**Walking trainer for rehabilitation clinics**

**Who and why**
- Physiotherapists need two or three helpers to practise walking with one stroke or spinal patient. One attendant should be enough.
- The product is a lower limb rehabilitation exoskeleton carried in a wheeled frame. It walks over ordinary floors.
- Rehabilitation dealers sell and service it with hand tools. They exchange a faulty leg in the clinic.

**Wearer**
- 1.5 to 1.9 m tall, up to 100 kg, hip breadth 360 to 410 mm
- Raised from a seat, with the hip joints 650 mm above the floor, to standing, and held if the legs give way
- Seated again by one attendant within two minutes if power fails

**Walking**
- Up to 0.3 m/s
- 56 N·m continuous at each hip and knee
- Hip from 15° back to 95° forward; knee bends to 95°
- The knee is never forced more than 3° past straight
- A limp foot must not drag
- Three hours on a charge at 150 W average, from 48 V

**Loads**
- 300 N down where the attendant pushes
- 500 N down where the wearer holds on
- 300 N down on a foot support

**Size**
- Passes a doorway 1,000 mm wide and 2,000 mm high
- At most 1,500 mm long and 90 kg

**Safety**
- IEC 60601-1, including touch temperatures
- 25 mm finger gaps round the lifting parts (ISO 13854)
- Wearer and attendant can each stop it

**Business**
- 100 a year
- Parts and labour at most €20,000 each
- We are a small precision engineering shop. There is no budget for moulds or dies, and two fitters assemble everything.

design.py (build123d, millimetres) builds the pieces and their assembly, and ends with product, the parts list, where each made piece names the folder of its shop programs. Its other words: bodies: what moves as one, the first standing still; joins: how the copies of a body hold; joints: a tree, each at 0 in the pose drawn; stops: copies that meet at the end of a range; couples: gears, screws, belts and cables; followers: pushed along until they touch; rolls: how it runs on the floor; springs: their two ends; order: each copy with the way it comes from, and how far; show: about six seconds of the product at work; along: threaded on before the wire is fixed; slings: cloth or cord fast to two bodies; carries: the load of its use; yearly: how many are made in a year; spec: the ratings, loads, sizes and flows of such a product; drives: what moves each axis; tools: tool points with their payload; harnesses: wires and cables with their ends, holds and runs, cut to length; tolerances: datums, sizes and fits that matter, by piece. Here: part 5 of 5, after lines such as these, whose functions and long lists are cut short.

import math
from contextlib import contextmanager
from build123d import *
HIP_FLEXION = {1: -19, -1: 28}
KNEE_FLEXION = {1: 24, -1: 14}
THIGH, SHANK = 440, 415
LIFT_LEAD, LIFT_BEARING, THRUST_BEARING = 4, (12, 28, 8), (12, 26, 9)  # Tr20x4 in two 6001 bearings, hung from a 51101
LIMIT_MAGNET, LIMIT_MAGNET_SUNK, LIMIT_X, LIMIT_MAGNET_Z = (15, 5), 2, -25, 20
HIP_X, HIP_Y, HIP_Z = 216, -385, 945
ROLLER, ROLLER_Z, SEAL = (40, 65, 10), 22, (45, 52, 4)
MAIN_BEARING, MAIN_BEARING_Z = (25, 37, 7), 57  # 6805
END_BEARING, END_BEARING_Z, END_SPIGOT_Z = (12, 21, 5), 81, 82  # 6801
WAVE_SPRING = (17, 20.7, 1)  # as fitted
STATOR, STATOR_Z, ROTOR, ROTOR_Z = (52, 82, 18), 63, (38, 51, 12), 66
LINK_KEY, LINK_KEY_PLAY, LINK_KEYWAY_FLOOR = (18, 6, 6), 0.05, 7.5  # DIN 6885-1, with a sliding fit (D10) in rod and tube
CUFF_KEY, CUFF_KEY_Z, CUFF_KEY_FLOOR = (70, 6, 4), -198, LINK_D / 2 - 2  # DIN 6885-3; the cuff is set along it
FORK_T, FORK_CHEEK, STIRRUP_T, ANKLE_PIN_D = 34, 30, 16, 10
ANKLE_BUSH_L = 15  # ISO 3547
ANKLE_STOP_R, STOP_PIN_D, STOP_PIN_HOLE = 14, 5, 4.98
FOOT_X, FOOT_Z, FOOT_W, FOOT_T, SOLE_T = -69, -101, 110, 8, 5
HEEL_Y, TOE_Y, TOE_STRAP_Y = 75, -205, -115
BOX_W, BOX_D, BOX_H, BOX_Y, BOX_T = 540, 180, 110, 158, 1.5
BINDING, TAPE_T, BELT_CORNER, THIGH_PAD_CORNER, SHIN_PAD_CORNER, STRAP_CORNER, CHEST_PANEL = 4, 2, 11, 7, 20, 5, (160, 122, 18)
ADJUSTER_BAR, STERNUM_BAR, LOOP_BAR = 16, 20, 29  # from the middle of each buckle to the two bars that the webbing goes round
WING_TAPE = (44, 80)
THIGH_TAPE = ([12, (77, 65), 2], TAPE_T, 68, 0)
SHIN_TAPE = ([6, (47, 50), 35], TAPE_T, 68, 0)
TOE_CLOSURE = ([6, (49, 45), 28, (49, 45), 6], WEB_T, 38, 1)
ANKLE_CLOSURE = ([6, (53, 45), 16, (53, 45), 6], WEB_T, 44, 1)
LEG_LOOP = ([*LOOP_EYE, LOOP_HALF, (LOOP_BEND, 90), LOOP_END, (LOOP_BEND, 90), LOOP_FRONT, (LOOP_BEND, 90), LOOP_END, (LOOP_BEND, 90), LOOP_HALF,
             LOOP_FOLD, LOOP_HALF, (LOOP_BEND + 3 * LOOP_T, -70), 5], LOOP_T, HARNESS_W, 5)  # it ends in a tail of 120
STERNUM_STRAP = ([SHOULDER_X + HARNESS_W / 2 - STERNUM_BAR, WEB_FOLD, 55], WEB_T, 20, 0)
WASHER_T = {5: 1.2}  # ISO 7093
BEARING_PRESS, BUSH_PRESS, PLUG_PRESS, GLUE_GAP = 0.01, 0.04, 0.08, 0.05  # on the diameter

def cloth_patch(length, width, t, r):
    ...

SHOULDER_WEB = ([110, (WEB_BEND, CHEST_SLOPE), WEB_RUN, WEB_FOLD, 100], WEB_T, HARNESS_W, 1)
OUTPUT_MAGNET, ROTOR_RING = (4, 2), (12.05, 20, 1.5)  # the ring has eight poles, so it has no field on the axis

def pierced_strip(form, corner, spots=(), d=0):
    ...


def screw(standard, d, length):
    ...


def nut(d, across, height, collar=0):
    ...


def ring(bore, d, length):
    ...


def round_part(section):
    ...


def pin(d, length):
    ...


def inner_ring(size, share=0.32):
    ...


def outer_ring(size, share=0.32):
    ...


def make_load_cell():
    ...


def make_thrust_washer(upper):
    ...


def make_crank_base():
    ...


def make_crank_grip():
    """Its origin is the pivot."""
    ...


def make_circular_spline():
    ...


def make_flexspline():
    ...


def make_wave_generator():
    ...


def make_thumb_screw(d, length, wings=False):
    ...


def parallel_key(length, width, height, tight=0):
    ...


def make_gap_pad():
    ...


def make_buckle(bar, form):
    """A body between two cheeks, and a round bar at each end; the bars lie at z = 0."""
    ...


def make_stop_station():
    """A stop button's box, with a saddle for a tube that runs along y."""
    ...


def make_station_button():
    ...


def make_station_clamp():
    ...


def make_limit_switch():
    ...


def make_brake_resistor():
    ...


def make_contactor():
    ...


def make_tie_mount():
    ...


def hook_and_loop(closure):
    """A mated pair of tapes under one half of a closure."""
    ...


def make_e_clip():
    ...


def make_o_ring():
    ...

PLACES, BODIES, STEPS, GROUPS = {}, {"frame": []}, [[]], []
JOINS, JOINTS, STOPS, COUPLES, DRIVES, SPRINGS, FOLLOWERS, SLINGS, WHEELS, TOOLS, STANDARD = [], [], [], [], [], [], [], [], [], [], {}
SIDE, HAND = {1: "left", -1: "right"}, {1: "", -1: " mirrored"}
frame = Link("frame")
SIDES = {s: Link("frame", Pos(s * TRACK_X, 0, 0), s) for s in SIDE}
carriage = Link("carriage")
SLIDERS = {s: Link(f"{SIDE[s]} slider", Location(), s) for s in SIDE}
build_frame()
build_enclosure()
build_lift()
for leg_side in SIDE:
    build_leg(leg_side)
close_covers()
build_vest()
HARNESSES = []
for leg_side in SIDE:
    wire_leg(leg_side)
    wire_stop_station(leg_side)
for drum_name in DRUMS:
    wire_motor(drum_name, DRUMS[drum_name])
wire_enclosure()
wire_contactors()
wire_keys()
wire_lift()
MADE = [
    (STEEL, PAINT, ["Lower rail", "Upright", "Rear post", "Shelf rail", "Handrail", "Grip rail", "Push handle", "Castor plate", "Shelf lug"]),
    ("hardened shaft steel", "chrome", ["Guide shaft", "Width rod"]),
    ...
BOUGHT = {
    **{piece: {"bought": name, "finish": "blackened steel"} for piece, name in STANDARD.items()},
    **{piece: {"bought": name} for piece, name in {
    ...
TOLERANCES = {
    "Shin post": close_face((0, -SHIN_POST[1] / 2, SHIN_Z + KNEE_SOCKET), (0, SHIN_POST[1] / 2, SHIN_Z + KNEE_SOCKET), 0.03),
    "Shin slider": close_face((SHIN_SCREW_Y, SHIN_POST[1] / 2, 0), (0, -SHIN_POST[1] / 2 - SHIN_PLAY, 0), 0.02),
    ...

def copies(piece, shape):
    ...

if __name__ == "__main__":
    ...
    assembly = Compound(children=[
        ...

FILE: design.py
        *copies("Bearing 6001 outer", outer_ring(LIFT_BEARING)),  # Bearing 6001 outer
        *copies("Bearing 6001 inner", inner_ring(LIFT_BEARING)),  # Bearing 6001 inner
        *copies("Load cell", make_load_cell()),  # Load cell
        *copies("Thrust bearing lower", make_thrust_washer(False)),  # Thrust bearing lower
        *copies("Thrust bearing upper", make_thrust_washer(True)),  # Thrust bearing upper
        *copies("Crank base", make_crank_base()),  # Crank base
        *copies("Crank grip", make_crank_grip()),  # Crank grip
        *copies("Thin nut M12", nut(12, 18, 6)),  # Thin nut M12
        *copies("Motor rotor", ring(*ROTOR)),  # Motor rotor
        *copies("Bearing 6801 outer", outer_ring(END_BEARING)),  # Bearing 6801 outer
        *copies("Bearing 6801 inner", inner_ring(END_BEARING)),  # Bearing 6801 inner
        *copies("Bearing 6805 outer", outer_ring(MAIN_BEARING)),  # Bearing 6805 outer
        *copies("Bearing 6805 inner", inner_ring(MAIN_BEARING)),  # Bearing 6805 inner
        *copies("Motor stator", ring(STATOR[0], STATOR[1] - GLUE_GAP, STATOR[2])),  # Motor stator
        *copies("Rotor magnet ring", ring(*ROTOR_RING)),  # Rotor magnet ring
        *copies("Wave generator", make_wave_generator()),  # Wave generator
        *copies("O-ring", make_o_ring()),  # O-ring
        *copies("Lip seal", ring(*SEAL)),  # Lip seal
        *copies("Crossed roller outer", outer_ring(ROLLER, 0.44)),  # Crossed roller outer
        *copies("Crossed roller inner", inner_ring(ROLLER, 0.44)),  # Crossed roller inner
        *copies("Dowel 4x16", pin(4, 16)),  # Dowel 4x16
        *copies("Flexspline", make_flexspline()),  # Flexspline
        *copies("Circular spline", make_circular_spline()),  # Circular spline
        *copies("Output magnet", pin(*OUTPUT_MAGNET)),  # Output magnet
        *copies("Ankle bush", ring(ANKLE_PIN_D, ANKLE_PIN_D + 2 + BUSH_PRESS, ANKLE_BUSH_L)),  # Ankle bush
        *copies("Clinch nut M5", round_part([(5, -0.9), (6.4, -0.9), (6.4, 0), (8.7, 0), (8.7, 2), (5, 2)])),  # Clinch nut M5
        *copies("E-clip", make_e_clip()),  # E-clip
        *copies("Stop pin 5x30", pin(STOP_PIN_D + BEARING_PRESS, FORK_CHEEK)),  # Stop pin 5x30
        *copies("Large washer M5", ring(5.3, 15, WASHER_T[5])),  # Large washer M5
        *copies("Wing screw", make_thumb_screw(6, 30, True)),  # Wing screw
        *copies("Thumb screw", make_thumb_screw(5, 20)),  # Thumb screw
        *copies("Cuff key", parallel_key(*CUFF_KEY, BEARING_PRESS)),  # Cuff key
        *copies("Link key", parallel_key(*LINK_KEY)),  # Link key
        *copies("Gap pad", make_gap_pad()),  # Gap pad
        *copies("Strap adjuster", make_buckle(ADJUSTER_BAR, SHOULDER_WEB)),  # Strap adjuster
        *copies("Sternum buckle", make_buckle(STERNUM_BAR, STERNUM_STRAP)),  # Sternum buckle
        *copies("Loop buckle", make_buckle(LOOP_BAR, LEG_LOOP)),  # Loop buckle
        *copies("Belt tape", cloth_patch(64, 100, TAPE_T, 2)),  # Belt tape
        *copies("Wing tape", cloth_patch(*WING_TAPE, TAPE_T, 2)),  # Wing tape
        *copies("Thigh tape", pierced_strip(THIGH_TAPE, 0)),  # Thigh tape
        *copies("Shin tape", pierced_strip(SHIN_TAPE, 0)),  # Shin tape
        *copies("Ankle tape", hook_and_loop(ANKLE_CLOSURE)),  # Ankle tape
        *copies("Toe tape", hook_and_loop(TOE_CLOSURE)),  # Toe tape
        *copies("Stop station", make_stop_station()),  # Stop station
        *copies("Station button", make_station_button()),  # Station button
        *copies("Station clamp", make_station_clamp()),  # Station clamp
        *copies("Limit switch", make_limit_switch()),  # Limit switch
        *copies("Brake resistor", make_brake_resistor()),  # Brake resistor
        *copies("Contactor", make_contactor()),  # Contactor
        *copies("Tie mount", make_tie_mount()),  # Tie mount
        *copies("Limit magnet", round_part([(0, 0), (LIMIT_MAGNET[0], 0, 0.2), (*LIMIT_MAGNET, 0.2), (0, LIMIT_MAGNET[1])])),  # Limit magnet
        *copies("Wave spring", ring(*WAVE_SPRING)),  # Wave spring
        *copies("Nut M3", nut(3, 5.5, 2.4)),  # Nut M3
        *copies("Wall grommet", round_part([(3.3, -1), (9.5, -1), (9.5, 0), (8, 0), (8, BOX_T), (9.5, BOX_T), (7.5, BOX_T + 3), (3.3, BOX_T + 3)])),  # Wall grommet
        *copies("Button screw M3x12", screw("ISO7380", 3, 12)),  # Button screw M3x12
        *copies("Cap screw M6x50", screw("ISO4762", 6, 50)),  # Cap screw M6x50
        *copies("Button screw M6x10", screw("ISO7380", 6, 10)),  # Button screw M6x10
        *copies("Button screw M5x12", screw("ISO7380", 5, 12)),  # Button screw M5x12
        *copies("Button screw M8x12", screw("ISO7380", 8, 12)),  # Button screw M8x12
        *copies("Button screw M4x6", screw("ISO7380", 4, 6)),  # Button screw M4x6
        *copies("Button screw M3x6", screw("ISO7380", 3, 6)),  # Button screw M3x6
        *copies("Button screw M4x8", screw("ISO7380", 4, 8)),  # Button screw M4x8
        *copies("Button screw M5x25", screw("ISO7380", 5, 25)),  # Button screw M5x25
        *copies("Button screw M5x16", screw("ISO7380", 5, 16)),  # Button screw M5x16
        *copies("Button screw M4x12", screw("ISO7380", 4, 12)),  # Button screw M4x12
        *copies("Set screw M5x10", screw("ISO4026", 5, 10)),  # Set screw M5x10
        *copies("Cap screw M8x50", screw("ISO4762", 8, 50)),  # Cap screw M8x50
        *copies("Button screw M8x25", screw("ISO7380", 8, 25)),  # Button screw M8x25
        *copies("Set screw M4x8", screw("ISO4026", 4, 8)),  # Set screw M4x8

        *copies("Countersunk screw M6x25", screw("ISO10642", 6, 25)),  # Countersunk screw M6x25
        *copies("Button screw M6x25", screw("ISO7380", 6, 25)),  # Button screw M6x25
        *copies("Button screw M5x20", screw("ISO7380", 5, 20)),  # Button screw M5x20
        *copies("Cap screw M8x30", screw("ISO4762", 8, 30)),  # Cap screw M8x30
        *copies("Countersunk screw M3x10", screw("ISO10642", 3, 10)),  # Countersunk screw M3x10
        *copies("Cap screw M3x10", screw("ISO4762", 3, 10)),  # Cap screw M3x10
        *copies("Cap screw M4x20", screw("ISO4762", 4, 20)),  # Cap screw M4x20
        *copies("Cap screw M5x25", screw("ISO4762", 5, 25)),  # Cap screw M5x25
        *copies("Cap screw M5x12", screw("ISO4762", 5, 12)),  # Cap screw M5x12
        *copies("Cap screw M4x16", screw("ISO4762", 4, 16)),  # Cap screw M4x16
        *copies("Cap screw M4x25", screw("ISO4762", 4, 25)),  # Cap screw M4x25
        *copies("Button screw M3x8", screw("ISO7380", 3, 8)),  # Button screw M3x8
        *copies("Button screw M5x8", screw("ISO7380", 5, 8)),  # Button screw M5x8
        *copies("Button screw M5x10", screw("ISO7380", 5, 10)),  # Button screw M5x10
        *copies("Cap screw M5x30", screw("ISO4762", 5, 30)),  # Cap screw M5x30
        *copies("Countersunk screw M5x10", screw("ISO10642", 5, 10)),  # Countersunk screw M5x10
        *copies("Countersunk screw M4x16", screw("ISO10642", 4, 16)),  # Countersunk screw M4x16
        *copies("Cap screw M5x50", screw("ISO4762", 5, 50)),  # Cap screw M5x50
        *copies("Cap screw M5x55", screw("ISO4762", 5, 55)),  # Cap screw M5x55
        *copies("Cap screw M5x16", screw("ISO4762", 5, 16)),  # Cap screw M5x16
        *copies("Button screw M4x20", screw("ISO7380", 4, 20)),  # Button screw M4x20
        *copies("Cap screw M5x20", screw("ISO4762", 5, 20)),  # Cap screw M5x20
        *copies("Cap screw M6x25", screw("ISO4762", 6, 25)),  # Cap screw M6x25
        *copies("Button screw M3x16", screw("ISO7380", 3, 16)),  # Button screw M3x16
        *copies("Button screw M6x16", screw("ISO7380", 6, 16)),  # Button screw M6x16
    ])


# The gait keeps the pelvis level, as the lift stands still in walking: the stance knee gives, and the foot rolls from heel to toe.
WALK_LIFT, STEP_L, ANKLE_H, SOLE_GAP = 14, 400, FOOT_T + SOLE_T - FOOT_Z, 4
STANCE_PITCH = (12, 0, 0, 0, 0, 0, -8, -22)  # toes up from the floor, at each twelfth of the cycle from heel strike
SWING = ((6, 58), (24, 62), (33, 53), (28, 24))  # hip and knee at the other four; the springs hold the ankle at neutral


def leg_pose(s, hip, knee, toes=0):
    return {f"{SIDE[s]} {joint}": round(angle, 1) for joint, angle in (("hip", hip - HIP_FLEXION[s]), ("knee", knee - KNEE_FLEXION[s]), ("ankle", toes))}


def gait(phase):
    """Hip, knee and ankle angle at a twelfth of the cycle."""
    if phase >= len(STANCE_PITCH):
        return SWING[phase - len(STANCE_PITCH)]
    pitch = STANCE_PITCH[phase]
    edge = HEEL_Y if pitch > 0 else TOE_Y
    ankle = Vector(0, edge - STEP_L * (3 - phase) / 6, SOLE_GAP - HIP_Z - WALK_LIFT) + Vector(0, -edge, ANKLE_H).rotate(Axis.X, -pitch)
    knee = math.acos((ankle.length ** 2 - THIGH ** 2 - SHANK ** 2) / (2 * THIGH * SHANK))
    hip = math.atan2(-ankle.Y, -ankle.Z) + math.asin(SHANK * math.sin(knee) / ankle.length)
    return math.degrees(hip), math.degrees(knee), pitch - math.degrees(hip - knee)


def walking(k):
    return {"lift": WALK_LIFT, "roll": round(k * STEP_L / 6), **leg_pose(-1, *gait(k % 12)), **leg_pose(1, *gait((k + 6) % 12))}


def sitting(angle):
    """Thighs raised so far, shanks upright, soles just off the floor."""
    return {"lift": round(THIGH * math.cos(math.radians(angle)) + SHANK + ANKLE_H + 8 - HIP_Z), **leg_pose(1, angle, angle), **leg_pose(-1, angle, angle)}


product = {
    "name": "Lower limb rehabilitation exoskeleton in a wheeled frame",
    "yearly": 100,
    "pieces": {**{piece: {"folder": piece.lower().replace(" ", "_"), "material": material, "finish": finish} for material, finish, names in MADE for piece in names}, **BOUGHT},
    "bodies": BODIES,
    "joins": JOINS,
    "joints": JOINTS,
    "stops": STOPS,
    "couples": COUPLES,
    "springs": SPRINGS,
    "drives": DRIVES,
    "followers": FOLLOWERS,
    "tools": TOOLS,
    "rolls": {"along": [0, -1, 0], "wheels": WHEELS},
    "harnesses": HARNESSES,
    "order": GROUPS + STEPS[0],
    "carries": [{"on": ["Hanger bar-1", "Hanger bar-2"], "newtons": 1000}],  # the pull of the leg loops
    "slings": SLINGS,
    "tolerances": TOLERANCES,
    "show": [{"move": {"lift": 150, "width wheel": 720}, "seconds": 0.7},
             {"move": {**sitting(0), "lift": 150}, "seconds": 0.4},
             *[{"move": sitting(angle), "seconds": 0.3, "steady": True} for angle in (20, 40, 60, 82, 60, 40, 20)],
             {"move": {**walking(0), "lift": 70}, "seconds": 0.4},
             *[{"move": walking(k), "seconds": 0.27, "steady": True} for k in range(13)]],
    "spec": {"grams": 82000,
             "volts": 48, "watts": 150, "run_hours": 3,
             "loads": [{"joint": drive["joint"], "newton_metres": drive["rated"]} for drive in DRIVES[1:]]
             + [{"on": copy, "newtons": 300, "way": way} for copy, way in (("Foot plate-2", [0, 0, -1]), ("Push handle-1", [0, 0, -1]))]
             + [{"on": "Grip rail-1", "newtons": 500, "way": [0, 0, -1]}, {"on": "Shin bracket-1", "newtons": 780, "way": [0, -1, 0]}]},  # the knee's peak torque at the cuff
}
